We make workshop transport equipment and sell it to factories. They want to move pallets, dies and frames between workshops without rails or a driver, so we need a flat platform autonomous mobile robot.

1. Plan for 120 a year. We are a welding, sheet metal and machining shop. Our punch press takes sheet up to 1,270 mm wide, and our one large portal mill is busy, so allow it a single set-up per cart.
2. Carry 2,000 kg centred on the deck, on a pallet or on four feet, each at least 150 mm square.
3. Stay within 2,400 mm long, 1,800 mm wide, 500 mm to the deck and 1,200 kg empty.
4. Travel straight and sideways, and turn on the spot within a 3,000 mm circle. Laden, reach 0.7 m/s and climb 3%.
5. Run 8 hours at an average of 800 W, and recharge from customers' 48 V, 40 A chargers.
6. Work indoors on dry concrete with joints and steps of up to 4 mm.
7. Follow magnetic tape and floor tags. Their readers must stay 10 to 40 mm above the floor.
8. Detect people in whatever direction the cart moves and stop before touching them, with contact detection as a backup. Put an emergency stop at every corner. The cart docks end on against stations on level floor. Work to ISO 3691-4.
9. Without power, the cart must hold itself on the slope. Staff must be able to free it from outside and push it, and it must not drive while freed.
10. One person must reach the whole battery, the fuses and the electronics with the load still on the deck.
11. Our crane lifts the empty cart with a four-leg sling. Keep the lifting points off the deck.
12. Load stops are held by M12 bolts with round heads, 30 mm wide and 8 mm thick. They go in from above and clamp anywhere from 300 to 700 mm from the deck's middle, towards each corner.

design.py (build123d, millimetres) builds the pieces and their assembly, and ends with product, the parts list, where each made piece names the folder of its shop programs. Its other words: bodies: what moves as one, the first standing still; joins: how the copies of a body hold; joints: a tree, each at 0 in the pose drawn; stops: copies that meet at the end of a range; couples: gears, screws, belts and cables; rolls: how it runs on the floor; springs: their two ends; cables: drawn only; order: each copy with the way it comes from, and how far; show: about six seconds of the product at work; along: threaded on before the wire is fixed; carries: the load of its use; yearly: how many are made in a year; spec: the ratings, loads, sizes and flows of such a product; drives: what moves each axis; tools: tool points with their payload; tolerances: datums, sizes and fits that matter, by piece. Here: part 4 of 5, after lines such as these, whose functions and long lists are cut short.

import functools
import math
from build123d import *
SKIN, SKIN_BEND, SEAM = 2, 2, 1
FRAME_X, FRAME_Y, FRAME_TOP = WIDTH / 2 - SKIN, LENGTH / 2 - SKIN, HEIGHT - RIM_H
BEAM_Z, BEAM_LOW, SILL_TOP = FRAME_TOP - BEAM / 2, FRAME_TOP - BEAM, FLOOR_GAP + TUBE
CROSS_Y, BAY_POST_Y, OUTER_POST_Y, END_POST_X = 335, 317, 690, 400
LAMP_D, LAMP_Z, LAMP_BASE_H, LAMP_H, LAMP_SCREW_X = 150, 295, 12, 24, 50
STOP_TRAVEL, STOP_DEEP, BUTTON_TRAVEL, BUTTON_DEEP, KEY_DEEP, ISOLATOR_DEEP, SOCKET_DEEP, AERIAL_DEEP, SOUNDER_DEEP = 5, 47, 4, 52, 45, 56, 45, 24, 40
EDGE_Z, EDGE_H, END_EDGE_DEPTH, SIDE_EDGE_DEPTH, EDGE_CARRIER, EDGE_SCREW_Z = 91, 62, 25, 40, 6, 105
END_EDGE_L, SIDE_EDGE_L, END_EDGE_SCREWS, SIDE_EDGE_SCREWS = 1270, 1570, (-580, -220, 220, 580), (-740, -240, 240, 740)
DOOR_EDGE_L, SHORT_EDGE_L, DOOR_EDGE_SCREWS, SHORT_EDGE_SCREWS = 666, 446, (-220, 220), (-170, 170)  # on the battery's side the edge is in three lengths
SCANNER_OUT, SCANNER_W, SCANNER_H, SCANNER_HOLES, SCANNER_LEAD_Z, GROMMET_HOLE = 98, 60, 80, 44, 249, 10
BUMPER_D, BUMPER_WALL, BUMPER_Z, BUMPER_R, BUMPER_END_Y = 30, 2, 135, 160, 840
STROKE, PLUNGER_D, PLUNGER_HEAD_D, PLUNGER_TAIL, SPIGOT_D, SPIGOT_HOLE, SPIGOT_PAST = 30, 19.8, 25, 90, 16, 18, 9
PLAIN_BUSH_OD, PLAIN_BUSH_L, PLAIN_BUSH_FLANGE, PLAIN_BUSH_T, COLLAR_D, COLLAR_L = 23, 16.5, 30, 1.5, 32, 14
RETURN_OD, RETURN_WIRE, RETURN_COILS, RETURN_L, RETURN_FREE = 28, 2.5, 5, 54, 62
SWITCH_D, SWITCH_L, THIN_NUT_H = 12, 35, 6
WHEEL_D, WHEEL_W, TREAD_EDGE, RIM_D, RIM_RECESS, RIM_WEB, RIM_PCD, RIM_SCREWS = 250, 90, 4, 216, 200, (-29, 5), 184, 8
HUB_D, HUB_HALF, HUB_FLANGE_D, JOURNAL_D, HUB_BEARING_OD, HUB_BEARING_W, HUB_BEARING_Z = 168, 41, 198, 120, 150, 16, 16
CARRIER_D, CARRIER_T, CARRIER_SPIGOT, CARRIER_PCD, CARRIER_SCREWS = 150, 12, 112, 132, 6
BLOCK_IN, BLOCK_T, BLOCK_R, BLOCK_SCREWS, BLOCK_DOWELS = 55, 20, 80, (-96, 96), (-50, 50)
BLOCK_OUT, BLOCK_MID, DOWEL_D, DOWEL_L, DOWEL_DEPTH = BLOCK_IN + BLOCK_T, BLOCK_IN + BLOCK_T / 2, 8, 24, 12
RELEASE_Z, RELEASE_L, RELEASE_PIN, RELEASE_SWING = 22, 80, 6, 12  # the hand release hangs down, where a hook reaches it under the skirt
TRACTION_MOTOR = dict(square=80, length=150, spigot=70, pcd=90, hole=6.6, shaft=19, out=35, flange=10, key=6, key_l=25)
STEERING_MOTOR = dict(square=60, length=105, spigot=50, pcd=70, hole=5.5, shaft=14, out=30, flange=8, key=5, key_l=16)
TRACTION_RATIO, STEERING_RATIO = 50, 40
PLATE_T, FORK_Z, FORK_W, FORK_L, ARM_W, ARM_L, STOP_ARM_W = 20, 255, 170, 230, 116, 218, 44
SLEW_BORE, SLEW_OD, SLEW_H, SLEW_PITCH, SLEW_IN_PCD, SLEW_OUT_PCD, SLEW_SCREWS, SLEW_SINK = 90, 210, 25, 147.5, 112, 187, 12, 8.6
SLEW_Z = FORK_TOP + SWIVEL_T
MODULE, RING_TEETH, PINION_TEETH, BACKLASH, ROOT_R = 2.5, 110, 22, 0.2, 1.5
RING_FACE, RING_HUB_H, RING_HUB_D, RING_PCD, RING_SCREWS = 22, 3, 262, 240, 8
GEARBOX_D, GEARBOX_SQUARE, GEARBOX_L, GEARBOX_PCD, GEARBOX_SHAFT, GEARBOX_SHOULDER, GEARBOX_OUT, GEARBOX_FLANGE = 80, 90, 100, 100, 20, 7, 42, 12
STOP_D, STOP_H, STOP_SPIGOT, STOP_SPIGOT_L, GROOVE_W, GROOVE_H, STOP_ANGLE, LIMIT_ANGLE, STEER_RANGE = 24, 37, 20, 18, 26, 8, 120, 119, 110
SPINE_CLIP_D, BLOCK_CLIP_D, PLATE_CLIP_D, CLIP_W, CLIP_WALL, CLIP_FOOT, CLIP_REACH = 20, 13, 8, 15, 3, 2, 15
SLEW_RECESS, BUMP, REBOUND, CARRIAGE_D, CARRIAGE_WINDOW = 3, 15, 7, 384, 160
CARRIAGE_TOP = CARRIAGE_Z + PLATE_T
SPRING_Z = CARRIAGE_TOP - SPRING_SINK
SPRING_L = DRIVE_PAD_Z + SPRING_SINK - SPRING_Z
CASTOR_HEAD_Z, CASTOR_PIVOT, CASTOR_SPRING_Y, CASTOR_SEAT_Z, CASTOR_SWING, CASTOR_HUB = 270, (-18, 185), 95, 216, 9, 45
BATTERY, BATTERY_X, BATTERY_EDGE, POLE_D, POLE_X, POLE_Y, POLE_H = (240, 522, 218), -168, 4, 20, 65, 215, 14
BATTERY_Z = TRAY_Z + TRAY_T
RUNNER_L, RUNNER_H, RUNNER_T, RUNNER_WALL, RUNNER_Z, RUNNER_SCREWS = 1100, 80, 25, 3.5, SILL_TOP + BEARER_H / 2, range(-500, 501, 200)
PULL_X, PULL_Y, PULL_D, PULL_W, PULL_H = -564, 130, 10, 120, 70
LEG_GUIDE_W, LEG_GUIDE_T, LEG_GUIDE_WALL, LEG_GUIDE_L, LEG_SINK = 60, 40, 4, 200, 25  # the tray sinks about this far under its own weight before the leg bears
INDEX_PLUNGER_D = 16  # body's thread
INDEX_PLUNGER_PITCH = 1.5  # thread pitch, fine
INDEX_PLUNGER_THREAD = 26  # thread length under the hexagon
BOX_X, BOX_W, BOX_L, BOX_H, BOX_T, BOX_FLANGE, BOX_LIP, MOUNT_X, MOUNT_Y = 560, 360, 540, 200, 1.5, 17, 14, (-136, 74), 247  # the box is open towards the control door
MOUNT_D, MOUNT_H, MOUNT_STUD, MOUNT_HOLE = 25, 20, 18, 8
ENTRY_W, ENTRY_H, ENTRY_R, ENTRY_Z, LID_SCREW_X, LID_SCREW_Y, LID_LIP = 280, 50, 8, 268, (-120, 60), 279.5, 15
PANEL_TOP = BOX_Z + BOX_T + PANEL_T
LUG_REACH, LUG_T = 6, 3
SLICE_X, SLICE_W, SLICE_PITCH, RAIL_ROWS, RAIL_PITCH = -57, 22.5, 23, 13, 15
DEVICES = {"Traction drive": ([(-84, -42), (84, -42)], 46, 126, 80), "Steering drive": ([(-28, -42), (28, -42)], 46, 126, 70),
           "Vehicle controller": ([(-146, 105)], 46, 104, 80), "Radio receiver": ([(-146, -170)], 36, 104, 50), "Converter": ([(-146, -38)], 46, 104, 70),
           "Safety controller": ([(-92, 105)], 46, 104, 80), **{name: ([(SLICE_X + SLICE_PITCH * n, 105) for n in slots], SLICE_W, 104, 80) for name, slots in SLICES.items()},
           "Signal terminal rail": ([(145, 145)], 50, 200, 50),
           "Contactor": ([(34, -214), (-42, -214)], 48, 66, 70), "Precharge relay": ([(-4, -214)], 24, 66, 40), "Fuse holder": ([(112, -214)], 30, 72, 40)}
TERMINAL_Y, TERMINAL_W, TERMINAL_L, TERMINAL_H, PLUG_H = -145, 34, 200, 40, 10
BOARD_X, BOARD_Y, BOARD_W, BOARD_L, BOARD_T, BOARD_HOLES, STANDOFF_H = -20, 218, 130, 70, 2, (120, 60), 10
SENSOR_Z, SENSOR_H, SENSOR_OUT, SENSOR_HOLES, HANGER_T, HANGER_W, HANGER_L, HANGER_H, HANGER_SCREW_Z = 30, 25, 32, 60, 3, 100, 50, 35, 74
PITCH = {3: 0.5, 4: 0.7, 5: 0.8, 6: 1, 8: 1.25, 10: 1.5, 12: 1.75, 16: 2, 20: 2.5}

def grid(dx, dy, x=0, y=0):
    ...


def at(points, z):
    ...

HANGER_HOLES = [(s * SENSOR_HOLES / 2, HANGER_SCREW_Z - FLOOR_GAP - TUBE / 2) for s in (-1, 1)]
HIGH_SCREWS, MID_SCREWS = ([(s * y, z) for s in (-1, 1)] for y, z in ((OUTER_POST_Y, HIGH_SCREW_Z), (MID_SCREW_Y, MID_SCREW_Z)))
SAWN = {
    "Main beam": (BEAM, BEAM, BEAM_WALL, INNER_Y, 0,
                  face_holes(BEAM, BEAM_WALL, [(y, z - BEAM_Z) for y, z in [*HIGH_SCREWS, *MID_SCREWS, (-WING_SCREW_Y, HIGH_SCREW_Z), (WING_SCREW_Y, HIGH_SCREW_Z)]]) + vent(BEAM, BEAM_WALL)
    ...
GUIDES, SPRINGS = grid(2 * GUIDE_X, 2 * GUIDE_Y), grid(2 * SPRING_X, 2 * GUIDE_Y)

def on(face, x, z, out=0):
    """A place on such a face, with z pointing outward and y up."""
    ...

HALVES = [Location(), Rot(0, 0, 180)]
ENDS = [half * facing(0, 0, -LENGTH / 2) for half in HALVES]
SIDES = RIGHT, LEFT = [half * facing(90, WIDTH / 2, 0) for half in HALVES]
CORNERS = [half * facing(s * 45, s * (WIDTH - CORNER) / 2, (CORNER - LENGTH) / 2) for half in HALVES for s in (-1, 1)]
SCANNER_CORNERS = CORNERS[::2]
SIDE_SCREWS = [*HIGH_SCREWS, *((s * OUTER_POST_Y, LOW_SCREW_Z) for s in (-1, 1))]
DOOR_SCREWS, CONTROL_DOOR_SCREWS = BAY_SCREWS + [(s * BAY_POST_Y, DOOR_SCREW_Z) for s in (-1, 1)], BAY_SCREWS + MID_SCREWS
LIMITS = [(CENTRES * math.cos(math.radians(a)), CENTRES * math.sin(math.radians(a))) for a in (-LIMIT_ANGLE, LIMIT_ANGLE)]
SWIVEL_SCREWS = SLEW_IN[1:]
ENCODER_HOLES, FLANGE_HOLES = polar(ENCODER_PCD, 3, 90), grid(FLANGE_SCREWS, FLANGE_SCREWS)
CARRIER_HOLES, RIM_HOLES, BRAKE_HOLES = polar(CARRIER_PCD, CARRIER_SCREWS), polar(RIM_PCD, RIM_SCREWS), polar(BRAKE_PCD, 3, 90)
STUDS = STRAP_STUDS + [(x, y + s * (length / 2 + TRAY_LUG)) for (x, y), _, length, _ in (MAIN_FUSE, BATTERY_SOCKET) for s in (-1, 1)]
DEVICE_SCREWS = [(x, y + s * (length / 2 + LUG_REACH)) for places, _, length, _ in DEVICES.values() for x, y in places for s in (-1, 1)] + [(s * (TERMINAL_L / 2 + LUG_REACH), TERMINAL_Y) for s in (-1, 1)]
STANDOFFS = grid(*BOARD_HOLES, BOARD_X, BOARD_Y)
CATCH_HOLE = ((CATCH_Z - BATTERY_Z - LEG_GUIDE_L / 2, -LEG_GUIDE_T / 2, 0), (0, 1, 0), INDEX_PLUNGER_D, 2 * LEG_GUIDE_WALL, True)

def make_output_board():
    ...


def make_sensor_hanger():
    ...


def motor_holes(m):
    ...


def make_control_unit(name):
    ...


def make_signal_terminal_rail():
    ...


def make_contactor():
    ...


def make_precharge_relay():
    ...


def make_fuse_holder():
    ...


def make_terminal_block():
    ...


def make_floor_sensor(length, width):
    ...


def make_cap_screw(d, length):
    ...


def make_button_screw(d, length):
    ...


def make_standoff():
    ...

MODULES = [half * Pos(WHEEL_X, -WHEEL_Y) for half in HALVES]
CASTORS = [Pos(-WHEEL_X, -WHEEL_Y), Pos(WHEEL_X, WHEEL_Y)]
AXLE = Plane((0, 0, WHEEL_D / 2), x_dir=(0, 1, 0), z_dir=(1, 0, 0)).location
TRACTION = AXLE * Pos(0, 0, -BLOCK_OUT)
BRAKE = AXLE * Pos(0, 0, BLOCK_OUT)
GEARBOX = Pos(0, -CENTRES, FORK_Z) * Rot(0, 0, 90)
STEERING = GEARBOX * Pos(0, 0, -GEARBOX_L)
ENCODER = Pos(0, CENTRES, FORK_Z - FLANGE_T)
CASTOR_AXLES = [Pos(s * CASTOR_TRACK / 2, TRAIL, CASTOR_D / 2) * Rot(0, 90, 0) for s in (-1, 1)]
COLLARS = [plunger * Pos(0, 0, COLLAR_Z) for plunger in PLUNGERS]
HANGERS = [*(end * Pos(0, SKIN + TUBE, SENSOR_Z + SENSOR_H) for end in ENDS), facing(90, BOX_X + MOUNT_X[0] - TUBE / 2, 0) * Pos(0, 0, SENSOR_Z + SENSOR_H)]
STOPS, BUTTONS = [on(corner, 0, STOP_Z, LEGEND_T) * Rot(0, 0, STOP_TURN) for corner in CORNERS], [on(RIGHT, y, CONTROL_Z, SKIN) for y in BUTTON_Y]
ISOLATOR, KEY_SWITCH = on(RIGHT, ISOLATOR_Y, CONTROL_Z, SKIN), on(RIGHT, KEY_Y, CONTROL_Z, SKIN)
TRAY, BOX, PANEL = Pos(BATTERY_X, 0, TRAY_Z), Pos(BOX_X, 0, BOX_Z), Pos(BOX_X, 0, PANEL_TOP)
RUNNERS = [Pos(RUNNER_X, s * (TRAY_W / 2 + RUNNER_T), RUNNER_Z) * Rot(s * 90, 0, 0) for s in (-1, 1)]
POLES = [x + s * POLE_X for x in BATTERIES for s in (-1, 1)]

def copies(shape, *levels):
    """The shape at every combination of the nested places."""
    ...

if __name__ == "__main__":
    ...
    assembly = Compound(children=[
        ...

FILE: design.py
        *copies(make_control_unit("Edge evaluator"), PANEL, at(DEVICES["Edge evaluator"][0], 0)),  # Edge evaluator
        *copies(make_signal_terminal_rail(), PANEL, at(DEVICES["Signal terminal rail"][0], 0)),  # Signal terminal rail
        *copies(make_control_unit("Radio receiver"), PANEL, at(DEVICES["Radio receiver"][0], 0)),  # Radio receiver
        *copies(make_control_unit("Converter"), PANEL, at(DEVICES["Converter"][0], 0)),  # Converter
        *copies(make_contactor(), PANEL, at(DEVICES["Contactor"][0], 0)),  # Contactor
        *copies(make_precharge_relay(), PANEL, at(DEVICES["Precharge relay"][0], 0)),  # Precharge relay
        *copies(make_fuse_holder(), PANEL, at(DEVICES["Fuse holder"][0], 0)),  # Fuse holder
        PANEL * Location((0, TERMINAL_Y, 0), 90) * make_terminal_block(),  # Terminal block-1
        *copies(make_cap_screw(4, 10), PANEL, at(DEVICE_SCREWS, LUG_T)),  # Device screw
        *copies(make_standoff(), PANEL, at(STANDOFFS, 0)),  # Board standoff
        PANEL * Pos(BOARD_X, BOARD_Y, STANDOFF_H) * make_output_board(),  # Output board-1
        *copies(make_cap_screw(3, 6), PANEL, at(STANDOFFS, STANDOFF_H + BOARD_T)),  # Board screw
        *copies(make_sensor_hanger(), HANGERS),  # Sensor hanger
        *copies(make_button_screw(6, 12), HANGERS, [Pos(x, HANGER_T, HANGER_SCREW_Z - SENSOR_Z - SENSOR_H) for x, _ in HANGER_HOLES], Rot(-90, 0, 0)),  # Hanger screw, thread lock
        *copies(make_floor_sensor(180, 30), HANGERS[:2], Pos(0, SENSOR_OUT)),  # Magnetic guide sensor
        HANGERS[2] * Pos(0, SENSOR_OUT) * make_floor_sensor(80, 50),  # Tag reader-1
        *copies(make_cap_screw(4, 10), HANGERS, at([(x, SENSOR_OUT) for x, _ in HANGER_HOLES], HANGER_T)),  # Sensor screw
    ])


# ======== The product
def each(name, count=1, group=0):
    """The copies of a piece that belong to one module, end or side: the group-th run of count."""
    return [f"{name}-{group * count + k + 1}" for k in range(count)]


def of(group, *items):
    """The same for several pieces, each a name or (name, count)."""
    return [copy for item in items for copy in each(*((item, 1) if isinstance(item, str) else item), group)]


def point(place, *xyz):
    return [round(v, 3) for v in (place * Pos(*xyz)).position]


def way(place, *xyz):
    return [round(a - b, 3) for a, b in zip(point(place, *xyz), point(place, 0, 0, 0))]


def put(names, direction=None, travel=60):
    return {"put": [names] if isinstance(names, str) else names, **({"from": list(direction), "travel": travel} if direction else {})}


def put_from_below(names, direction, travel):
    """Up through the open underside, then straight home."""
    return {"put": [names] if isinstance(names, str) else names, "path": [[travel * v for v in direction], [0, 0, -BEAM_LOW]]}


def put_from_side(name, side, lift):
    """In under a main beam, then down on to its place."""
    return {"put": [name], "path": [[0, 0, lift], [side * (FRAME_X - BOX_X + BOX_W), 0, 0]]}


def group(name, *steps):
    return {"group": name, "steps": list(steps)}


def thread(d, start, end, male=False, pitch=None):
    return {"male": male, "d": d, "pitch": pitch or PITCH[d], "from": list(start), "to": list(end)}


def tapped(points, d, low, high):
    return [thread(d, (x, y, low), (x, y, high)) for x, y in points]


def made(name, material, finish, **more):
    return {name: {"folder": name.lower().replace(" ", "_"), "material": material, "finish": finish, **more}}


def unit(bought, **parts):
    """The parts of one bought unit, each (material, finish, grams) and perhaps its threads."""
    return {name.replace("_", " "): {"bought": bought, "material": p[0], "finish": p[1], "grams": p[2], **({"threads": p[3]} if len(p) > 3 else {})} for name, p in parts.items()}


def standard(bought, *names):
    return {name: {"bought": bought} for name in names}


def barrel_thread(d=22, length=13):
    return [thread(d, (0, 0, -length), (0, 0, -0.5), True, 1.5)]


def ring_thread(d=22, height=12):
    return [thread(d, (0, 0, -SKIN - height), (0, 0, -SKIN), False, 1.5)]


S235, S355, DC01, BLACK, ZINC = "mild steel S235", "structural steel S355", "steel DC01", "black paint", "zinc steel"
UP, DOWN = (0, 0, 1), (0, 0, -1)
WHICH = ("front", "rear")
SWITCH_THREAD = [thread(SWITCH_D, (0, 0, 0), (0, 0, SWITCH_L - 3), True, 1)]

pieces = {
    **{k: v for name in SAWN for k, v in made(name, S355 if "beam" in name or name.endswith("spine") else S235, BLACK).items()},
    **made("Inner drive pad", S355, BLACK), **made("Outer drive pad", S355, BLACK), **made("Castor pad", S355, BLACK), **made("Corner plate", S235, BLACK),
    **made("Diaphragm", S355, BLACK), **made("Bay rib", S355, BLACK), **made("Pad rib", S355, BLACK), **made("Middle rib", S355, BLACK),
    **made("Lifting boss", S355, BLACK), **made("Handle", S235, BLACK), **made("Towing eye", S355, BLACK), **made("Cable hoop", S235, BLACK),
    **made("Deck plate", S235, "#343a38 paint"), **made("End skirt", DC01, BLACK), **made("Control skirt", DC01, BLACK), **made("Battery skirt", DC01, BLACK), **made("Battery door", DC01, BLACK), **made("Control door", DC01, BLACK),
    **made("Sign disc", "acrylic", "white plastic"), **made("Scanner guard", S355, BLACK),
    **made("Bumper tube", S355, BLACK), **made("Plunger", S355, "blackened steel"), **made("Bumper bracket", S235, ZINC), **made("Bumper spring", "spring steel", "blackened steel"),
    **made("Plunger spacer", "acetal (POM)", "black plastic"), **made("Spring seat", "acetal (POM)", "black plastic"),
    **made("Guide post", "steel C45", "hard chrome"), **made("Guide sleeve", S355, "blackened steel"), **made("Suspension spring", "spring steel", "blue paint"), **made("Buffer ring", "rubber NR", "black rubber"),
    **made("Suspension plate", S355, ZINC, threads=[*(thread(SWITCH_D, (x, y, GROOVE_H), (x, y, PLATE_T), False, 1) for x, y in LIMITS)]),
    **made("Ring gear", "alloy steel 42CrMo4", "blackened steel"), **made("Swivel hub", S355, ZINC), **made("Steering plate", S355, ZINC), **made("Stop post", "alloy steel 42CrMo4", "blackened steel"),
    **made("Support block", S355, ZINC), **made("Wheel rim", S355, "blackened steel"), **made("Wheel tread", "rubber", "#e0561c rubber"),
    **made("Steering pinion", "alloy steel 42CrMo4", "blackened steel"), **made("Pinion retainer", S355, ZINC), **made("Encoder flange", S235, ZINC), **made("Encoder pinion", "acetal (POM)", "white plastic"),
    **made("Battery tray", S235, "grey paint"), **made("Battery strap", S235, "grey paint"), **made("Runner shim", DC01, ZINC),
    **made("Leg guide", S235, "grey paint", threads=[thread(INDEX_PLUNGER_D, CATCH_HOLE[0], (CATCH_HOLE[0][0], LEG_GUIDE_WALL - LEG_GUIDE_T / 2, 0), False, INDEX_PLUNGER_PITCH)]),
    **made("Drop leg", S235, ZINC), **made("Leg roller", "acetal (POM)", "white plastic"), **made("Cable pad", "foam", "black foam"),
    **made("Strap cushion", "foam", "black foam"), **made("Tray liner", "foam", "black foam", folder="strap_cushion"), **made("Battery pad", "foam", "black foam"),
    **made("Electrical box", DC01, "light grey paint"), **made("Box lid", DC01, "light grey paint"),
    **made("Mounting plate", "aluminium 5052-H32", "aluminium"), **made("Sensor hanger", "aluminium 5052-H32", "aluminium"), **made("Output board", "FR4", "green plastic"),
    **unit("brushless servo motor 80 mm, 48 V, 1 kW, 3000 rpm, 3.2 N m, with encoder", Traction_motor_frame=("aluminium", "black paint", 900), Traction_motor_stator=("electrical steel and copper", "copper", 1300),
           Traction_motor_rotor=("steel", "steel", 1000), Traction_motor_encoder=("aluminium", "dark grey paint", 200)),
    **unit("brushless servo motor 60 mm, 48 V, 400 W, 3000 rpm, 1.27 N m, with encoder", Steering_motor_frame=("aluminium", "black paint", 400), Steering_motor_stator=("electrical steel and copper", "copper", 520),
           Steering_motor_rotor=("steel", "steel", 380), Steering_motor_encoder=("aluminium", "dark grey paint", 100)),
    **unit("planetary wheel hub reducer 50:1, 300 N m, 600 N m peak, wheel load 1500 kg, sealed",
           Hub_reducer_housing=("steel", "blackened steel", 5800, [*tapped(CARRIER_HOLES, 8, -BLOCK_IN, CARRIER_T - BLOCK_IN), *tapped(motor_holes(TRACTION_MOTOR), 6, -BLOCK_OUT, 14 - BLOCK_OUT)]),
           Hub_reducer_end_cover=("steel", "blackened steel", 3400, [*tapped(CARRIER_HOLES, 8, BLOCK_IN, BLOCK_IN - CARRIER_T), *tapped(BRAKE_HOLES, 4, BLOCK_OUT, BLOCK_OUT - 12)]),
           Hub_reducer_output=("steel", "blackened steel", 6800, tapped(RIM_HOLES, 8, RIM_WEB[0], -HUB_HALF)), Hub_reducer_sun_shaft=("steel", "steel", 350),
           Hub_bearing_inner_ring=("bearing steel", "ground steel", 305), Hub_bearing_outer_ring=("bearing steel", "ground steel", 250), Hub_lip_seal=("rubber NBR", "black rubber", 40)),
    **unit("planetary reducer 80 mm, 40:1, 110 N m, shaft 20",
           Steering_reducer_case=("steel", "steel", 2100, tapped(motor_holes(STEERING_MOTOR), 5, -GEARBOX_L, 12 - GEARBOX_L)),
           Steering_reducer_output=("steel", "steel", 650, tapped([(0, 0)], 6, GEARBOX_OUT, GEARBOX_OUT - 17)), Steering_reducer_input=("steel", "steel", 100)),
    **unit("spring-applied brake 4 N m, 24 V, bore 14, 87 x 36.3, with self-returning hand release and changeover monitor switch", Brake_body=("steel", ZINC, 613), Brake_armature=("steel", "grey steel", 207), Brake_disc=("steel and linings", "black", 80),
           Brake_release_lever=("steel", "red paint", 95), Brake_monitor_switch=("PBT", "black plastic", 12)),
    **unit("wrapped composite bush 30 x 34 x 30", Guide_bush=("mild steel strip with sintered bronze and PTFE lining", "tin-plated steel", 45)),
    **unit("sealed crossed roller slewing bearing 90 x 210 x 25, both rings counterbored, static 76.8 kN", Slewing_bearing_outer_ring=("bearing steel", "ground steel", 3040), Slewing_bearing_inner_ring=("bearing steel", "ground steel", 1800)),
    **unit("multi-turn absolute encoder 58 mm, CANopen, 24 V", Steering_encoder_body=("aluminium", "aluminium", 280, tapped(ENCODER_HOLES, 4, 0, -10)), Steering_encoder_shaft=("stainless steel", "steel", 40)),
    **unit("sprung heavy-duty twin-wheel swivel castor 200 x 42 polyurethane, trail 70, travel 15 at 600 N/mm, top plate 175 x 140, 1500 kg", Castor_plate=("steel", ZINC, 2900), Castor_thrust_bearing=("bearing steel", "ground steel", 700), Castor_fork=("steel", ZINC, 3900),
           Castor_arm=("steel", ZINC, 3300), Castor_spring=("polyurethane", "red plastic", 120), Castor_wheel=("cast iron", "grey paint", 3200), Castor_tread=("polyurethane", "#e0561c rubber", 430), Castor_wheel_bearing=("bearing steel", "ground steel", 130)),
    **unit("sealed lead-acid battery 12 V 200 Ah, 522 x 240 x 218", Battery=("ABS and lead", "dark grey plastic", 60000)),
    **unit("heavy-duty telescopic runner 80 x 25 x 1100, full extension, locks in and out, 400 kg a pair", Runner=("steel", ZINC, 3600),
           Runner_slide=("steel", ZINC, 5400, tapped([(x, 0) for x in RUNNER_SCREWS], 6, RUNNER_T, 8))),
    **unit("bow handle 120 x 70, bar 10, tapped M6", Pull_handle=("steel", "chrome", 145, [thread(6, (s * PULL_W / 2, 0, 0), (s * PULL_W / 2, 14, 0)) for s in (-1, 1)])),
    **unit("index plunger M16x1.5, pin 10, travel 8, no rest position", Leg_catch_body=("zinc steel", ZINC, 38, [thread(INDEX_PLUNGER_D, (0, 0, -1), (0, 0, -INDEX_PLUNGER_THREAD), True, INDEX_PLUNGER_PITCH)]), Leg_catch_pin=("steel pin, blackened, with a pa6 knob", "black", 38)),
    **unit("keyed two-pole battery connector 175 A", Battery_socket=("PC and copper", "blue plastic", 190), Battery_plug=("PC and copper", "blue plastic", 170)),
    **unit("fuse holder with 125 A fuse, 80 V DC", Main_fuse=("PA6 and copper", "black plastic", 150)),
    **unit("servo drive 48 V, 30 A, 90 A peak, CANopen, safe torque off", Traction_drive=("aluminium", "black anodised", 700)),
    **unit("servo drive 48 V, 12 A, 36 A peak, CANopen, safe torque off", Steering_drive=("aluminium", "black anodised", 500)),
    **unit("AGV vehicle controller 24 V 15 W, with inertial unit", Vehicle_controller=("aluminium", "blue paint", 600)),
    **unit("modular safety controller PL e, base unit with 20 inputs, 4 test pulses and 4 outputs of 2 A, 24 V 5 W", Safety_controller=("PC", "yellow plastic", 350)),
    **unit("safety controller module, 4 force-guided relay outputs and 4 inputs, 24 V 3 W", Safety_relay_module=("PC", "yellow plastic", 190)),
    **unit("safety controller module, speed monitor and safe torque off for two axes, 24 V 3 W", Speed_monitor=("PC", "yellow plastic", 120)),
    **unit("safety controller module, 16 inputs, 24 V 1 W", Safety_input_module=("PC", "yellow plastic", 100)),
    **unit("safety controller module for four 8k2 safety edges, 24 V 1 W", Edge_evaluator=("PC", "yellow plastic", 110)),
    **unit("terminal rail with 38 three-level spring terminals 1.5 mm2", Signal_terminal_rail=("PA6 and copper", "grey plastic", 650)),
    **unit("radio remote receiver 433 MHz, 24 V 2 W", Radio_receiver=("ABS", "grey plastic", 200)),
    **unit("DC-DC converter 48 V to 24 V, 240 W, fused", Converter=("aluminium", "aluminium", 550)),
    **unit("DC contactor 48 V 200 A with mirror contact, coil 24 V 8 W", Contactor=("PA6 and copper", "black plastic", 450)),
    **unit("fused precharge relay with 22 ohm 50 W resistor, coil 24 V 1 W", Precharge_relay=("PA6 and aluminium", "grey plastic", 110)),
    **unit("two-way fuse holder with 10 A and 50 A fuses, 80 V DC", Fuse_holder=("PA6 and copper", "black plastic", 150)),
    **unit("two-pole distribution terminal block 125 A with four fused ways, 2 x 40 A and 2 x 16 A, with cover", Terminal_block=("PA6 and brass", "grey plastic", 450)),
    **unit("safety laser scanner PL d, 270 degrees, protective field 3 m, two OSSD outputs, 24 V 4 W, 60 x 60 x 80", Scanner_body=("aluminium", "grey paint", 220, tapped(grid(SCANNER_HOLES, SCANNER_HOLES), 4, 0, -8)), Scanner_window=("PC", "black plastic", 70)),
    **unit("magnetic guide sensor, 16 points, 24 V 1 W", Magnetic_guide_sensor=("aluminium", "black anodised", 220, tapped([(x, 0) for x, _ in HANGER_HOLES], 4, 0, -9))),
    **unit("RFID floor tag reader, 24 V 2 W", Tag_reader=("PBT", "black plastic", 160, tapped([(x, 0) for x, _ in HANGER_HOLES], 4, 0, -9))),
    **unit("inductive proximity switch M12 x 1, 4 mm, NC, 24 V", Limit_switch=("brass", "nickel", 25, SWITCH_THREAD)),
    **unit("inductive safety switch M12 x 1, 2 mm, on while it sees metal, two OSSD outputs, 24 V, with lead", Bumper_switch=("brass", "nickel", 25, SWITCH_THREAD)),
    **unit("LED warning lamp 150 mm, red, 24 V 6 W", Lamp_base=("PC", "white plastic", 160, tapped([(-LAMP_SCREW_X, 0), (LAMP_SCREW_X, 0)], 5, 0, LAMP_BASE_H - 1)), Lamp_lens=("PC", "#e01828 plastic", 110)),
    **unit("safety edge 62 x 25 x 1270, 8k2, on aluminium carrier", End_safety_edge_carrier=("aluminium", "aluminium", 900, tapped([(x, EDGE_SCREW_Z - EDGE_Z) for x in END_EDGE_SCREWS], 5, 0, EDGE_CARRIER)), End_safety_edge=("rubber EPDM", "black rubber", 600)),
    **unit("safety edge 62 x 40 x 1570, 8k2, on aluminium carrier", Side_safety_edge_carrier=("aluminium", "aluminium", 1100, tapped([(x, EDGE_SCREW_Z - EDGE_Z) for x in SIDE_EDGE_SCREWS], 5, 0, EDGE_CARRIER)), Side_safety_edge=("rubber EPDM", "black rubber", 1050)),
    **unit("safety edge 62 x 40 x 446, with plugged leads, on aluminium carrier", Short_safety_edge_carrier=("aluminium", "aluminium", 320, tapped([(x, EDGE_SCREW_Z - EDGE_Z) for x in SHORT_EDGE_SCREWS], 5, 0, EDGE_CARRIER)),
           Short_safety_edge=("rubber EPDM", "black rubber", 300)),
    **unit("safety edge 62 x 40 x 666, with plugged leads, on aluminium carrier", Door_safety_edge_carrier=("aluminium", "aluminium", 470, tapped([(x, EDGE_SCREW_Z - EDGE_Z) for x in DOOR_EDGE_SCREWS], 5, 0, EDGE_CARRIER)),
           Door_safety_edge=("rubber EPDM", "black rubber", 450)),
    **{name: {"bought": f"self-adhesive rubber rubbing strip 12 x 8, {length} long", "material": "rubber EPDM", "finish": "black rubber", "grams": round(0.12 * length)}
       for name, length in (("End rubbing strip", 1760), ("Short rubbing strip", 454), ("Door rubbing strip", 670))},
    **unit("emergency stop button 22 mm, 40 mm head, twist release, 2 NC", Emergency_stop_body=("PA6", "yellow plastic", 14, barrel_thread()), Emergency_stop_head=("PA6", "red plastic", 14),
           Emergency_stop_nut=("PA6", "grey plastic", 4, ring_thread(height=6)), Emergency_stop_contacts=("PA6", "grey plastic", 28)),
    **unit("legend disc 60 mm for a 22 mm stop button", Stop_legend=("PVC", "yellow plastic", 3)),
    **unit("industrial push button 22 mm, momentary, raised, 1 NO + 1 NC", Push_button_barrel=("PA6", "chrome", 12, barrel_thread(length=14)), Red_button=("PC", "red plastic", 2.5), Green_button=("PC", "green plastic", 2.5),
           Push_button_nut=("PA6", "grey plastic", 3, ring_thread(height=5)), Push_button_contacts=("PA6", "grey plastic", 30)),
    **unit("battery isolator switch 48 V 200 A, panel mount", Isolator_body=("PA6", "white plastic", 50, barrel_thread()), Isolator_knob=("PA6", "white plastic", 25), Isolator_contacts=("PA6 and copper", "black plastic", 220, ring_thread())),
    **unit("panel key switch 22 mm, 2 positions, maintained, 1 NO", Key_switch_body=("PA6", "chrome", 12, barrel_thread(length=12)), Key_switch_lock=("zinc", "chrome", 24),
           Key_switch_nut=("PA6", "grey plastic", 2.5, ring_thread(height=5)), Key_switch_contacts=("PA6", "grey plastic", 20)),
    **unit("charge socket 48 V 40 A, two poles and a pilot contact, with cap, panel mount", Charge_socket=("PA6", "black plastic", 60, barrel_thread(40)), Charge_socket_cap=("rubber", "black rubber", 18),
           Charge_socket_contacts=("PA6 and brass", "black plastic", 90, ring_thread(40))),
    **unit("puck antenna 433 MHz, panel mount", Aerial=("ABS", "black plastic", 40, barrel_thread()), Aerial_nut=("brass", "nickel", 30, ring_thread())),
    **unit("panel buzzer 22 mm, 24 V 1 W, 85 dB", Sounder=("PA6", "black plastic", 12, barrel_thread()), Sounder_terminals=("PA6", "black plastic", 15, ring_thread())),
    **unit("swivel hoist ring M20, 2 t", Hoist_ring=("alloy steel", "#e8501e paint", 900)),
    **unit("rubber buffer mount 25 x 20 M6, two studs 18 mm", Rubber_mount=("steel and rubber", "black", 31, [thread(6, (0, 0, 0), (0, 0, -MOUNT_STUD), True), thread(6, (0, 0, MOUNT_H), (0, 0, MOUNT_H + MOUNT_STUD), True)])),
    **unit("large or penny washer ISO7093 M6, 18 x 1.6, zinc steel", Mount_washer=("mild steel", ZINC, 2.8)),
    **unit("insulating cap for a 20 mm battery pole", Pole_cap=("rubber", "black rubber", 6)),
    **unit("tube end plug or cap, plug for tube dia. 30 x 1-2.5", Bumper_plug=("polyethylene", "black plastic", 3.9)),
    **unit("slotted spring pin ISO 8752 6 x 32, heavy duty, 26.04 kN", Bumper_pin=("spring steel", "oiled spring steel", 4.2)),
    **unit("oblong rubber grommet 280 x 50, 1.5 mm panel", Entry_grommet=("rubber", "black rubber", 19)),
    **unit("push-in rubber grommet for a 10 mm hole, bore 5, 2 mm panel", Scanner_grommet=("rubber", "black rubber", 0.6)),
    **unit("rubber-lined cable clamp DIN 3016, bore 20, band 15, one M6 screw", Loop_clip=("steel", ZINC, 15)),
    **unit("rubber-lined cable clamp DIN 3016, bore 13, band 15, one M6 screw", Block_clip=("steel", ZINC, 11)),
    **unit("rubber-lined cable clamp DIN 3016, bore 8, band 15, one M6 screw", Plate_clip=("steel", ZINC, 8)),
    **unit("flanged plain bush 20 x 23 x 16.5, flange 30, plastic", Outer_plunger_bush=("PA6", "dark grey plastic", 3), Inner_plunger_bush=("PA6", "dark grey plastic", 3)),
    **unit("shaft collar DIN705 A 20", Plunger_collar=("steel", ZINC, 52, [thread(6, (10, 0, COLLAR_L / 2), (COLLAR_D / 2, 0, COLLAR_L / 2))])),
    **unit("large or penny washer ISO7093 M16, 50 x 3, zinc steel", Rebound_washer=("mild steel", ZINC, 41)),
    **unit("parallel key DIN6885 A 6 x 6 x 25, steel C45", Traction_key=("steel C45", "bright steel", 6.7), Pinion_key=("steel C45", "bright steel", 6.7)),
    **unit("parallel key DIN6885 A 5 x 5 x 16, steel C45", Brake_key=("steel C45", "bright steel", 2.9), Steering_motor_key=("steel C45", "bright steel", 2.9)),
    **unit("brass board spacer M3, 10 high, stud 6", Board_standoff=("brass", "brass", 2, [thread(3, (0, 0, 0), (0, 0, -6), True), thread(3, (0, 0, STANDOFF_H), (0, 0, STANDOFF_H - 7))])),
    **standard("ISO10642 M6x12", "Deck screw"), **standard("ISO7380 M6x12", "End skirt screw, thread lock", "Side skirt screw, thread lock", "Clip screw, thread lock", "Fork clip screw, thread lock", "Hanger screw, thread lock", "Guard screw, thread lock"),
    **standard("ISO7380 M6x12", "Encoder flange screw, thread lock", "Door screw, thread lock", "Runner screw, thread lock", "Tray screw, thread lock", "Pull handle screw, thread lock"), **standard("ISO10642 M6x16", "Pinion screw, thread lock"),
    **standard("ISO7380 M5x8", "Edge screw, thread lock", "Door edge screw, thread lock", "Lid screw"), **standard("ISO7380 M5x12", "Lamp screw"), **standard("ISO7380 M4x10", "Scanner screw"),

    **standard("ISO4762 M20x60", "Hoist ring screw"), **standard("ISO4762 M12x30", "Castor screw"), **standard("ISO4762 M10x40", "Ring gear screw"), **standard("ISO4762 M12x45", "Block screw"),
    **standard("ISO4762 M8x30", "Outer ring screw", "Axle screw"), **standard("ISO4762 M8x40", "Inner ring screw"), **standard("ISO4762 M8x45", "Rim screw"),
    **standard("ISO4762 M6x12", "Bumper bracket screw, thread lock"), **standard("ISO4762 M6x25", "Sleeve screw"), **standard("ISO4762 M6x20", "Traction motor screw", "Steering reducer screw"), **standard("ISO4762 M5x16", "Steering motor screw"),
    **standard("ISO4762 M4x45", "Brake screw"), **standard("ISO4762 M4x10", "Encoder screw", "Device screw", "Sensor screw"), **standard("ISO4762 M3x6", "Board screw"),
    **standard("ISO4026 M6x10", "Collar screw, thread lock"), **standard("ISO4026 M4x10", "Encoder pinion screw"), **standard("ISO2338 8x24", "Block dowel"), **standard("ISO2338 10x30", "Roller axle"),
    **standard("ISO7040 M16", "Top post locknut", "Rebound locknut"), **standard("ISO7089 M16", "Top post washer"), **standard("ISO4035 M12x1", "Bumper switch nut", "Limit switch nut"), **standard("ISO4035 M16x1.5", "Leg catch nut"),
    **standard("ISO7040 M6", "Tray nut"), **standard("ISO4032 M6", "Mount nut, thread lock"), **standard("STUD M6x16", "Tray stud"), **standard("CLINCH M5", "Lid nut"),
}
pieces["Entry grommet"]["flexible"] = True


def bodies_of(k):
    w = WHICH[k]
    return {
        f"{w} carriage": of(k, "Suspension plate", ("Guide sleeve", 4), ("Guide bush", 8), ("Sleeve screw", 16), "Slewing bearing outer ring", ("Outer ring screw", SLEW_SCREWS), "Ring gear", ("Ring gear screw", RING_SCREWS), ("Limit switch", 2), ("Limit switch nut", 2)),
        f"{w} fork": of(k, "Steering plate", "Slewing bearing inner ring", ("Inner ring screw", len(SWIVEL_SCREWS)), "Swivel hub", "Stop post", ("Support block", 2), ("Block screw", 4), ("Block dowel", 2), "Hub reducer housing", "Hub reducer end cover",
                        ("Hub bearing inner ring", 2), ("Axle screw", 2 * CARRIER_SCREWS), "Traction motor frame", "Traction motor stator", "Traction motor encoder", ("Traction motor screw", 4), "Brake body", "Brake armature", "Brake monitor switch", ("Brake screw", 3),
                        "Steering reducer case", ("Steering reducer screw", 4), "Steering motor frame", "Steering motor stator", "Steering motor encoder", ("Steering motor screw", 4), "Steering encoder body", ("Encoder screw", 3),
                        "Encoder flange", ("Encoder flange screw, thread lock", 4), "Cable pad", "Block clip", "Plate clip", ("Fork clip screw, thread lock", 2)),
        f"{w} wheel": of(k, "Hub reducer output", ("Hub bearing outer ring", 2), ("Hub lip seal", 2), "Wheel rim", "Wheel tread", ("Rim screw", RIM_SCREWS)),
        f"{w} traction rotor": of(k, "Traction motor rotor", "Traction key", "Hub reducer sun shaft", "Brake key", "Brake disc"),
        f"{w} brake release": of(k, "Brake release lever"),
        f"{w} pinion": of(k, "Steering reducer output", "Steering pinion", "Pinion key", "Pinion retainer", "Pinion screw, thread lock"),
        f"{w} steering rotor": of(k, "Steering motor rotor", "Steering motor key", "Steering reducer input"),
        f"{w} encoder": of(k, "Steering encoder shaft", "Encoder pinion", "Encoder pinion screw"),
        f"{w} castor fork": of(k, "Castor fork", "Castor thrust bearing", "Castor spring"),
        f"{w} castor arm": of(k, "Castor arm"),
        **{f"{w} castor wheel {n + 1}": of(2 * k + n, "Castor wheel", "Castor tread", ("Castor wheel bearing", 2)) for n in (0, 1)},
        f"{w} bumper": of(k, "Bumper tube", ("Plunger", 2), ("Bumper pin", 2), ("Bumper plug", 2), ("Plunger spacer", 2), ("Plunger collar", 2), ("Collar screw, thread lock", 2)),
    }


def joints_of(k):
    w, m, c = WHICH[k], MODULES[k], CASTORS[k]
    joint = lambda name, kind, parent, child, place, axis, **more: {"name": f"{w} {name}", "type": kind, "on": f"{w} {parent}" if parent else "frame", "moves": f"{w} {child}", "at": point(place, 0, 0, 0), "axis": list(axis), **more}
    return [
        joint("suspension", "slide", None, "carriage", m * Pos(0, 0, CARRIAGE_TOP), UP, range=[-REBOUND, BUMP]),
        joint("steering", "hinge", "carriage", "fork", m * Pos(0, 0, SLEW_Z + SLEW_H / 2), UP, range=[-STEER_RANGE, STEER_RANGE]),
        joint("traction", "hinge", "fork", "wheel", m * AXLE, (1, 0, 0)),
        joint("traction rotor", "hinge", "fork", "traction rotor", m * TRACTION, (1, 0, 0)),
        joint("brake release", "hinge", "fork", "brake release", m * BRAKE * Pos(0, 0, RELEASE_Z), way(m * BRAKE, -1, 0, 0), range=[0, RELEASE_SWING], holds_by=of(k, "Brake release lever", "Brake body")),
        joint("pinion", "hinge", "fork", "pinion", m * GEARBOX, UP),
        joint("steering rotor", "hinge", "fork", "steering rotor", m * STEERING, UP),
        joint("encoder", "hinge", "fork", "encoder", m * ENCODER, UP),
        joint("castor swivel", "hinge", None, "castor fork", c * Pos(0, 0, CASTOR_HEAD_Z + 10), UP),
        joint("castor arm", "hinge", "castor fork", "castor arm", c * Pos(0, *CASTOR_PIVOT), (1, 0, 0), range=[0, CASTOR_SWING]),
        *(joint(f"castor wheel {n + 1}", "hinge", "castor arm", f"castor wheel {n + 1}", c * axle, (1, 0, 0)) for n, axle in enumerate(CASTOR_AXLES)),
        joint("bumper", "slide", None, "bumper", on(ENDS[k], 0, BUMPER_Z), way(ENDS[k], 0, 1, 0), range=[0, STROKE]),  # pushed at a corner, it also slews on its pins and one plunger goes in alone
    ]


# What a hand presses or turns: the moving part, its place, and its joint
CONTROLS = {**{f"stop button {k + 1}": (f"Emergency stop head-{k + 1}", place, "slide", STOP_TRAVEL) for k, place in enumerate(STOPS)},
            **{f"{name} button": (copy, place, "slide", BUTTON_TRAVEL) for name, copy, place in zip(("halt", "start", "reset"), ("Red button-1", "Green button-1", "Red button-2"), BUTTONS)},
            "isolator": ("Isolator knob-1", ISOLATOR, "hinge", 90), "key switch": ("Key switch lock-1", KEY_SWITCH, "hinge", 90)}
CONTROL_JOINTS = [{"name": name, "type": kind, "on": "frame", "moves": name, "at": point(place, 0, 0, 8), "axis": way(place, 0, 0, -1), "range": [0, end]} for name, (_, place, kind, end) in CONTROLS.items()]  # a stop button also latches, and is turned to let go


def couples_of(k):
    w, walk = WHICH[k], RING_TEETH / PINION_TEETH
    return [
        {"follows": f"{w} traction rotor", "drive": f"{w} traction", "ratio": TRACTION_RATIO, "between": of(k, "Hub reducer sun shaft", "Hub reducer output"), "unit": True},
        {"follows": f"{w} pinion", "drive": f"{w} steering", "ratio": walk, "between": of(k, "Steering pinion", "Ring gear")},
        {"follows": f"{w} encoder", "drive": f"{w} steering", "ratio": walk, "between": of(k, "Encoder pinion", "Ring gear")},
        {"follows": f"{w} steering rotor", "drive": f"{w} pinion", "ratio": STEERING_RATIO, "between": of(k, "Steering reducer input", "Steering reducer output"), "unit": True},
    ]


def stops_of(k):
    w, sleeve, rings = WHICH[k], each("Guide sleeve", 4, k)[0], each("Buffer ring", 8, k)
    return [{"joint": f"{w} {name}", "at": end, "between": pair} for name, end, pair in (
        ("suspension", BUMP, [sleeve, rings[0]]), ("suspension", -REBOUND, [sleeve, rings[4]]),
        ("bumper", 0, [each("Plunger spacer", 2, k)[0], each("Inner plunger bush", 2, k)[0]]), ("bumper", STROKE, [each("Plunger", 2, k)[0], each("Outer plunger bush", 2, k)[0]]),
        ("castor arm", 0, of(k, "Castor arm", "Castor fork")), ("castor arm", CASTOR_SWING, of(k, "Castor arm", "Castor fork")))]


def springs_of(k):
    w, m, c = WHICH[k], MODULES[k], CASTORS[k]
    return [*({"copy": name, "from": [f"{w} carriage", point(m, x, y, SPRING_Z)], "to": ["frame", point(m, x, y, SPRING_Z + SPRING_L)]} for name, (x, y) in zip(each("Suspension spring", 4, k), SPRINGS)),
            *({"copy": name, "from": ["frame", point(collar, 0, 0, -RETURN_L)], "to": [f"{w} bumper", point(collar, 0, 0, 0)]} for name, collar in zip(each("Bumper spring", 2, k), COLLARS[2 * k:])),
            {"copy": f"Castor spring-{k + 1}", "from": [f"{w} castor arm", point(c, 0, CASTOR_SPRING_Y, CASTOR_SEAT_Z)], "to": [f"{w} castor fork", point(c, 0, CASTOR_SPRING_Y, CASTOR_HEAD_Z)]}]


def pairs(kind, firsts, seconds):
    """Joins between two lists of copies, one to one, or each with the only one."""
    firsts, seconds = ([x] if isinstance(x, str) else x for x in (firsts, seconds))
    return [[firsts[k % len(firsts)], seconds[k % len(seconds)], kind] for k in range(max(len(firsts), len(seconds)))]


def joins_of(k):  # the frame is MAG welded, with its cable hoops and handles
    main, end, cross, spine, inner_pad, outer_pad, castor_pad = of(k, "Main beam", "End beam", "Cross beam", "End spine", "Inner drive pad", "Outer drive pad", "Castor pad")
    mains, corners, hoops = each("Main beam", 2), each("Corner plate", 2, k), each("Cable hoop", 6, k)
    ribs, pad_ribs, side = of(k, ("Diaphragm", 2), ("Bay rib", 3)), each("Pad rib", 3, k), ("Control", "Battery")[k]
    welds = [(end, mains), (cross, mains), (spine, [end, cross]), ("Middle spine-1", cross), (ribs + pad_ribs, end), (ribs + pad_ribs, cross), (each("Middle rib", 8), cross),
             (inner_pad, [end, cross, *pad_ribs[:2]]), (outer_pad, [main, end, cross, pad_ribs[2]]), (castor_pad, [end, cross, *ribs[:2]]),
             (each("Side post", 4, k), main), (each("Side post", 4, k), each("Side sill", 1, k)), (each("Bumper post", 2, k), end), (each("Bumper post", 2, k), each("End sill", 1, k)),
             (each("Battery bearer", 1, k), [f"Side post-{1 + k}", f"Side post-{6 - k}", *each("Box bearer", 2)]), (corners, end), (corners, each("End sill", 1, k)), (corners, [f"Side sill-{2 - k}", f"Side sill-{1 + k}"]),
             (of(k, "Side rim", "Side seat", ("Lifting boss", 2)), main), (of(k, "End rim", "End seat", ("Corner rim", 2)), end), (each("Cross seat", 4, k), cross), ("Spine seat-1", spine),
             (each("Corner rim", 2, k), each("End rim", 1, k)), (each("Corner rim", 2, k), [f"Side rim-{2 - k}", f"Side rim-{1 + k}"]), (each("Handle", 1, k), "Side rim-1"), (each("Towing eye", 1, k), each("End rim", 1, k)),
             (hoops[:2], cross), (hoops[2:4], end), (hoops[4:], spine)]
    return [*(join for a, b in welds for join in pairs("weld", a, b)),
            *pairs("press", each("Stop post", 1, k), each("Steering plate", 1, k)), *pairs("press", each("Block dowel", 2, k), each("Support block", 2, k)[0]),
            *pairs("press", each("Spring seat", 2, k), each("Bumper bracket", 2, k)), *(join for n in range(4 * k, 4 * k + 4) for join in pairs("press", each("Guide bush", 2, n), each("Guide sleeve", 1, n))),
            *pairs("press", of(k, ("Outer plunger bush", 2), ("Inner plunger bush", 2)), each("Bumper post", 2, k)),
            *pairs("press", of(k, ("Bumper pin", 2), ("Bumper plug", 2)), of(k, "Bumper tube")),
            *pairs("overmould", each("Wheel tread", 1, k), each("Wheel rim", 1, k)), *pairs("glue", each("Sign disc", 2, k), each("End skirt", 1, k)),  # the discs are self-adhesive
            *pairs("glue", of(k, "End rubbing strip", "Door rubbing strip", "Cable pad", "Tray liner"), [*of(k, "End skirt"), f"{side} door-1", *of(k, "Swivel hub"), "Battery tray-1"]),
            *pairs("glue", each("Short rubbing strip", 2, k), f"{side} skirt-1"),
            *pairs("glue", each("Battery pad", 5, k), ["Battery-1", *each("Battery", 4)]),
            *pairs("glue", of(k, "Lamp lens", "Strap cushion"), of(k, "Lamp base", "Battery strap")), *pairs("snap", of(k, "Scanner grommet"), of(k, "End skirt")),
            *pairs("glue", each("Buffer ring", 8, k)[:4], each("Guide post", 4, k)), *pairs("glue", each("Buffer ring", 8, k)[4:], each("Rebound washer", 4, k))]


def frame_steps():
    out = lambda face: way(face, 0, -1, 0)
    return [put("Main beam-1"), put(each("Cross beam", 2), (-1, 0, 0)), put("Main beam-2", (-1, 0, 0)), put(["Middle spine-1", *each("End spine", 2)], UP, 110),
            *(put(each("End beam", 1, k), out(ENDS[k])) for k in (0, 1)), *(put(each("Lifting boss", 2, k), out(SIDES[k]), 120) for k in (0, 1)),
            put(each("Diaphragm", 4), UP, 120), put([*each("Inner drive pad", 2), *each("Outer drive pad", 2)], UP), put(each("Castor pad", 2), DOWN), put(each("Cable hoop", 12), DOWN),
            put([*each("Bay rib", 6), *each("Pad rib", 6), *each("Middle rib", 8)], UP, 80),
            put([*each("Side post", 8), *each("Bumper post", 4)], DOWN), put(each("Battery bearer", 2), DOWN, 100), put(each("Box bearer", 2), DOWN), put([*each("Side sill", 2), *each("End sill", 2)], DOWN),
            *(put(name, out(corner)) for name, corner in zip(each("Corner plate", 4), CORNERS)),
            put([*each("Side rim", 2), *each("End rim", 2)], UP), put(each("Corner rim", 4), UP), put(each("Handle", 2), (1, 0, 0)), *(put(each("Towing eye", 1, k), out(ENDS[k])) for k in (0, 1)),
            put([*each("Side seat", 2), *each("End seat", 2), "Spine seat-1", *each("Cross seat", 8)], UP)]


def module_steps(k):
    w, m, guides = WHICH[k], MODULES[k], range(4 * k, 4 * k + 4)
    out, back, ahead = way(m, 1, 0, 0), way(m, -1, 0, 0), way(m, 0, 1, 0)
    blocks, block_screws, axle_screws, rings = each("Support block", 2, k), each("Block screw", 4, k), each("Axle screw", 2 * CARRIER_SCREWS, k), each("Buffer ring", 8, k)
    clip_screws = each("Fork clip screw, thread lock", 2, k)
    motor = lambda name, key, side: group(f"{w} {name} motor", put(of(k, *(f"{name.capitalize()} motor {part}" for part in ("frame", "stator", "rotor", "encoder")))), put(of(k, key), side, 20))
    return [
        group(f"{w} wheel", put(of(k, "Wheel rim")), put(of(k, "Wheel tread"), out, 100)), motor("traction", "Traction key", ahead), motor("steering", "Steering motor key", ahead),
        group(f"{w} steering drive", put(of(k, "Steering reducer case", "Steering reducer output", "Steering reducer input")), put(f"@{w} steering motor", DOWN), put(of(k, ("Steering motor screw", 4)), DOWN, 120),
              put(of(k, "Pinion key"), ahead, 20), put(of(k, "Steering pinion"), UP), put(of(k, "Pinion retainer"), UP), put(of(k, "Pinion screw, thread lock"), UP)),
        group(f"{w} encoder", put(of(k, "Steering encoder body", "Steering encoder shaft")), put(of(k, "Encoder flange"), UP), put(of(k, ("Encoder screw", 3)), UP), put(of(k, "Encoder pinion"), UP), put(of(k, "Encoder pinion screw"), ahead)),
        group(f"{w} steering plate", put(of(k, "Steering plate")), put(of(k, "Stop post"), UP), put(f"@{w} steering drive", DOWN, 70), put(of(k, ("Steering reducer screw", 4)), DOWN, 200),
              put(f"@{w} encoder", DOWN, 70), put(of(k, ("Encoder flange screw, thread lock", 4)), DOWN)),
        group(f"{w} swivel hub", put(of(k, "Swivel hub")), put(of(k, "Cable pad"), DOWN)),
        *(group(f"guide {n + 1}", put(of(n, "Guide sleeve")), *(put(bush, end) for bush, end in zip(each("Guide bush", 2, n), (UP, DOWN)))) for n in guides),
        group(f"{w} carriage", put(of(k, "Suspension plate")), put(of(k, "Slewing bearing outer ring", "Slewing bearing inner ring"), DOWN), put(of(k, ("Outer ring screw", SLEW_SCREWS)), DOWN),
              put(of(k, "Ring gear"), DOWN), put(of(k, ("Ring gear screw", RING_SCREWS)), UP), put(of(k, ("Limit switch", 2)), UP), put(of(k, ("Limit switch nut", 2)), UP)),
        group(f"{w} module", put(of(k, "Hub reducer housing", "Hub reducer end cover", "Hub reducer output", "Hub reducer sun shaft", ("Hub bearing inner ring", 2), ("Hub bearing outer ring", 2), ("Hub lip seal", 2))),
              put(blocks[0], back), put(axle_screws[:CARRIER_SCREWS], back), put(f"@{w} traction motor", back), put(of(k, ("Traction motor screw", 4)), back, 170),
              put(of(k, ("Block dowel", 2)), UP), put(f"@{w} steering plate", UP, 230), put(block_screws[:2], DOWN), put(f"@{w} swivel hub", UP), put(f"@{w} carriage", UP), put(of(k, ("Inner ring screw", len(SWIVEL_SCREWS))), UP),
              put(of(k, "Block clip"), back), put(clip_screws[0], back), put(of(k, "Plate clip"), DOWN, 30), put(clip_screws[1], DOWN, 30),
              put(f"@{w} wheel", out, 150), put(of(k, ("Rim screw", RIM_SCREWS)), out, 100), put(blocks[1], out), put(axle_screws[CARRIER_SCREWS:], out), put(block_screws[2:], DOWN),
              put(of(k, "Brake key"), ahead, 20), put(of(k, "Brake body", "Brake armature", "Brake disc", "Brake release lever", "Brake monitor switch"), out), put(of(k, ("Brake screw", 3)), out),
              put(of(k, ("Suspension spring", 4)), UP, 80)),
        put(of(k, ("Guide post", 4)), DOWN), put(of(k, ("Top post washer", 4)), UP), put(of(k, ("Top post locknut", 4)), UP), put(rings[:4], DOWN, 260), put(f"@{w} module", DOWN, 400),
        *(put(f"@guide {n + 1}", DOWN, 240) for n in guides), put(of(k, ("Sleeve screw", 16)), DOWN, 140), put(rings[4:], DOWN), put(of(k, ("Rebound washer", 4)), DOWN), put(of(k, ("Rebound locknut", 4)), DOWN),
        put(of(k, "Castor plate", "Castor thrust bearing", "Castor fork", "Castor arm", "Castor spring", ("Castor wheel", 2), ("Castor tread", 2), ("Castor wheel bearing", 4)), DOWN, 330), put(of(k, ("Castor screw", 4)), DOWN)]


def end_steps(k):
    w, out, inward = WHICH[k], way(ENDS[k], 0, -1, 0), way(ENDS[k], 0, 1, 0)
    screws, diagonal = each("End skirt screw, thread lock", 7, k), way(SCANNER_CORNERS[k], 0, -1, 0)
    steps = [
        group(f"{w} skirt", put(of(k, "End skirt")), put(of(k, "Lamp base", "Lamp lens"), out), put(of(k, ("Lamp screw", 2)), inward), put(of(k, "End safety edge carrier", "End safety edge"), out),
              put(of(k, ("Edge screw, thread lock", 4)), inward), put(of(k, ("Sign disc", 2)), out), put(of(k, "End rubbing strip"), out, 200), put(of(k, "Scanner grommet"), diagonal, 20)),
        put(of(k, ("Outer plunger bush", 2)), out), put(of(k, ("Inner plunger bush", 2)), inward), put(f"@{w} skirt", out, 200),
        put(screws[:5], out), put(screws[5], way(ENDS[k], -1, 0, 0)), put(screws[6], way(ENDS[k], 1, 0, 0)),
        group(f"{w} bumper", put(of(k, "Bumper tube")), put(of(k, ("Plunger", 2)), inward), put(of(k, ("Bumper pin", 2)), UP), put(of(k, ("Bumper plug", 2)), inward)),
        put(f"@{w} bumper", out, 200),
        put(of(k, ("Plunger spacer", 2)), inward, 80), put(of(k, ("Plunger collar", 2)), inward, 80), put(of(k, ("Collar screw, thread lock", 2)), way(ENDS[k], 1, 0, 0)), put(of(k, ("Bumper spring", 2)), inward, 80),
        *(step for n in (2 * k, 2 * k + 1) for step in (
            group(f"bumper bracket {n + 1}", put(of(n, "Bumper bracket")), put(of(n, "Spring seat"), out, 20), put(of(n, "Bumper switch"), UP), put(each("Bumper switch nut", 2, n)[0], DOWN), put(each("Bumper switch nut", 2, n)[1], UP)),
            put_from_below(f"@bumper bracket {n + 1}", inward, 100), put_from_below(of(n, ("Bumper bracket screw, thread lock", 2)), inward, 120))),
        put(of(k, ("Scanner guard", 2)), diagonal), put(of(k, ("Guard screw, thread lock", 4)), diagonal, 150), put(of(k, "Scanner body", "Scanner window"), diagonal, 80), put(of(k, ("Scanner screw", 4)), UP)]
    for n in (2 * k, 2 * k + 1):
        outward = way(CORNERS[n], 0, -1, 0)
        steps += [put(of(n, "Stop legend"), outward), put(of(n, "Emergency stop body", "Emergency stop head"), outward), *(put(of(n, f"Emergency stop {part}"), [-v for v in outward]) for part in ("nut", "contacts"))]
    return steps


def electrics_steps():
    devices = [copy for name, (places, *_) in DEVICES.items() for copy in each(name, len(places))]
    sensors = [*each("Magnetic guide sensor", 2), "Tag reader-1"]
    steps = [put(each("Loop clip", 2), DOWN), put(each("Clip screw, thread lock", 2), DOWN)]
    for k, hanger in enumerate(HANGERS):
        steps += [group(f"floor sensor {k + 1}", put(of(k, "Sensor hanger")), put(sensors[k], DOWN), put(of(k, ("Sensor screw", 2)), UP)),
                  put(f"@floor sensor {k + 1}", way(hanger, 0, 1, 0)), put_from_below(of(k, ("Hanger screw, thread lock", 2)), way(hanger, 0, 1, 0), 75)]
    return steps + [
        group("panel", put("Mounting plate-1"), put([*devices, "Terminal block-1", *each("Board standoff", 4)], UP), put(each("Device screw", len(DEVICE_SCREWS)), UP, 100), put("Output board-1", UP), put(each("Board screw", 4), UP)),
        group("box", put("Electrical box-1"), put(each("Lid nut", 4), DOWN, 20), *(put(name, side) for name, side in zip(each("Entry grommet", 2), ((0, -1, 0), (0, 1, 0)))), put("@panel", UP, 220)),
        put(each("Rubber mount", 4), UP), put_from_side("@box", 1, MOUNT_STUD + 2), put(each("Mount washer", 4), UP), put(each("Mount nut, thread lock", 4), UP),
        put_from_side("Box lid-1", 1, LID_LIP + 2), put(each("Lid screw", 4), UP)]


def side_steps():
    right, left = (1, 0, 0), (-1, 0, 0)
    steps = [
        group("control skirt", put("Control skirt-1"), put(of(0, "Side safety edge carrier", "Side safety edge"), right), put(each("Edge screw, thread lock", 4, 2), left), put(each("Short rubbing strip", 2), right)),
        group("control door", put("Control door-1"), put("Door rubbing strip-1", right),
              put([*each("Push button barrel", 3), *each("Red button", 2), "Green button-1"], right), put(each("Push button nut", 3), left), put(each("Push button contacts", 3), left),
              put(of(0, "Isolator body", "Isolator knob"), right), put("Isolator contacts-1", left), put(of(0, "Key switch body", "Key switch lock"), right), put("Key switch nut-1", left), put("Key switch contacts-1", left)),
        group("battery skirt", put("Battery skirt-1"), put(of(0, ("Short safety edge carrier", 2), ("Short safety edge", 2)), left), put(each("Edge screw, thread lock", 4, 3), right), put(each("Short rubbing strip", 2, 1), left),
              put(of(0, "Charge socket", "Charge socket cap", "Aerial", "Sounder"), left), put(of(0, "Charge socket contacts", "Aerial nut", "Sounder terminals"), right))]
    screws, on_right = each("Side skirt screw, thread lock", 2 * len(SIDE_SCREWS) + len(MID_SCREWS)), len(SIDE_SCREWS)
    for k, (name, out, own) in enumerate((("control", right, screws[:on_right]), ("battery", left, screws[on_right:]))):
        steps += [put(f"@{name} skirt", out, 100), put(own, out), put(of(k, ("Hoist ring", 2)), out), put(of(k, ("Hoist ring screw", 2)), out, 80)]
    return [*steps, put("@control door", right, 100), put(each("Door screw, thread lock", len(CONTROL_DOOR_SCREWS)), right)]


def battery_steps():
    right, left, count = (1, 0, 0), (-1, 0, 0), len(RUNNER_SCREWS)
    inward, pads = [way(runner, 0, 0, 1) for runner in RUNNERS], each("Battery pad", 10)
    return [
        *(step for k in (0, 1) for step in (
            put(of(k, "Runner shim"), inward[k]), put(of(k, "Runner"), inward[k]), put(of(k, ("Runner screw, thread lock", count)), inward[k]),
            group(f"strap {k + 1}", put(of(k, "Battery strap")), put(of(k, "Strap cushion"), DOWN)))),
        *(group(f"block {n + 1}", put(of(n, "Battery")), put(pads[n + 1::5], right), *([] if n else [put(pads[::5], left)])) for n in range(4)),
        group("leg", put("Drop leg-1"), put("Leg roller-1", DOWN), put("Roller axle-1", (0, -1, 0))),
        group("battery", put("Battery tray-1"), put("Leg guide-1", UP), put(each("Tray stud", len(STUDS)), DOWN), put("Pull handle-1", UP), put(each("Pull handle screw, thread lock", 2), DOWN),
              *(step for k in (0, 1) for step in (put(of(k, "Runner slide"), inward[1 - k]), put(of(k, ("Tray screw, thread lock", count)), inward[k]), put(of(k, "Tray liner"), inward[k]))),
              *(put(f"@block {n + 1}", UP, 240) for n in range(4)), put("@strap 1", UP, 240), put("@strap 2", UP, 240), put(["Main fuse-1", "Battery socket-1"], UP), put(each("Tray nut", len(STUDS)), UP),
              put(each("Pole cap", len(POLES)), UP, 20), put("@leg", UP, 240), put("Leg catch nut-1", (0, -1, 0), 20), put(of(0, "Leg catch body", "Leg catch pin"), (0, -1, 0), 30)),
        put("@battery", left, 1200), put_from_side("Battery plug-1", -1, 20),
        group("door", put("Battery door-1"), put(of(0, "Door safety edge carrier", "Door safety edge"), left), put(each("Door edge screw, thread lock", 2), right), put("Door rubbing strip-2", left)),
        put("@door", left), put(each("Door screw, thread lock", len(DOOR_SCREWS), 1), left)]


# ======== Harness
BEND_RATIO, POWER_D, SIGNAL_D = 3.5, 10, 4.5
FLOOR_LANE_Z, SAFETY_LANE_Z, LAMP_LANE_Z, MOTOR_LANE_Z, BRIDGE_Z, ISOLATOR_LANE_Z = 250, (255, 260, 265), 271, 281, 228, 252
END_LANE_Y, RAMP_X, RAMP_Z, LIMIT_X, LIMIT_Y, LIMIT_Z, EDGE_LEAD_X, POLE_LANE_Y = 912, (290, 120), 317, 66, 100, 375, 680, 310
ARCH_X, ARCH_Z, ARCH_SPAN, AXIS_X = (75, 175), 352, 60, 5  # a wheel's cables arch over the suspension plate and drop freely into the hub
SAFETY_LANE_X, MONITOR_LANE_X, CONTROL_LANE_X, ISOLATOR_LANE_X, TRAY_LANE_X = 58, 110, -126, 128, BATTERY_X - 507  # the first four from the box's middle
SERVICE_LOOP_Z = (128, 142, 150)  # the control door's leads hang down to here, so that it can be set down beside the doorway
HEADER_Z = PANEL_TOP + STANDOFF_H + BOARD_T + 12
POLE_Z = BATTERY_Z + BATTERY[2] + POLE_H / 2


def cable(d, colour, *legs):
    """A cable through corners that are rounded to BEND_RATIO diameters; legs alternate a body and its corners."""
    bodies, corners = zip(*((body, Vector(*corner)) for body, run in zip(legs[::2], legs[1::2]) for corner in run))
    ways = [(b - a).normalized() for a, b in zip(corners, corners[1:])]
    through = [(bodies[0], corners[0], ways[0])]
    for body, corner, before, after in zip(bodies[1:], corners[1:], ways, ways[1:]):
        cut = BEND_RATIO * d * math.tan(math.radians(before.get_angle(after)) / 2)
        through += [(body, corner - before * cut, before), (body, corner + after * cut, after)] if cut > 0.1 else [(body, corner, after)]
    through.append((bodies[-1], corners[-1], ways[-1]))
    return {"d": d, "finish": f"{colour} rubber", "through": [[body, [round(v, 2) for v in p], [round(v, 4) for v in w]] for body, p, w in through]}


def placed(place, *corners):
    return [point(place, *corner) for corner in corners]


def plug(name, copy, x, y):
    """A place on the sockets of a device."""
    places, _, _, height = DEVICES[name]
    return point(PANEL, places[copy][0] + x, places[copy][1] + y, height + PLUG_H)


def terminal(x, y=0):
    return point(PANEL, x, TERMINAL_Y + y, TERMINAL_H + PLUG_H)


def rail(row, x, y=0):
    return plug("Signal terminal rail", 0, x, (row - RAIL_ROWS // 2) * RAIL_PITCH + y)


def header(x, y):
    return [BOX_X + BOARD_X + x, BOARD_Y + y, HEADER_Z]


def rise(start, z):
    return [start, [*start[:2], z]]


def bridge(d, colour, start, end, z=None, *between):
    z = z or max(start[2], end[2]) + BEND_RATIO * d + 2
    return cable(d, colour, "frame", [*rise(start, z), *([*p, z] for p in between), *rise(end, z)[::-1]])


def to_trunk(k, start, z, lane, across=None):
    """Up from a socket, across the box and out through its end, to a lane under the front or rear cross beam."""
    x = BOX_X + across if across else start[0]
    return [*rise(start, z), *([[x, start[1], z]] if across else []), [x, (2 * k - 1) * (CROSS_Y + lane), z]]


def along_trunk(k, x, z, lane):
    """The place in that lane that has this x, seen from the same end."""
    return point(HALVES[k], x, -CROSS_Y - lane, z)


def clamped(clip, bore, u, v):
    """The two ends of the straight way through a clamp, at this place in its bore."""
    return placed(clip, *((u, s * CLIP_W, bore / 2 + CLIP_WALL - v) for s in (1, -1)))
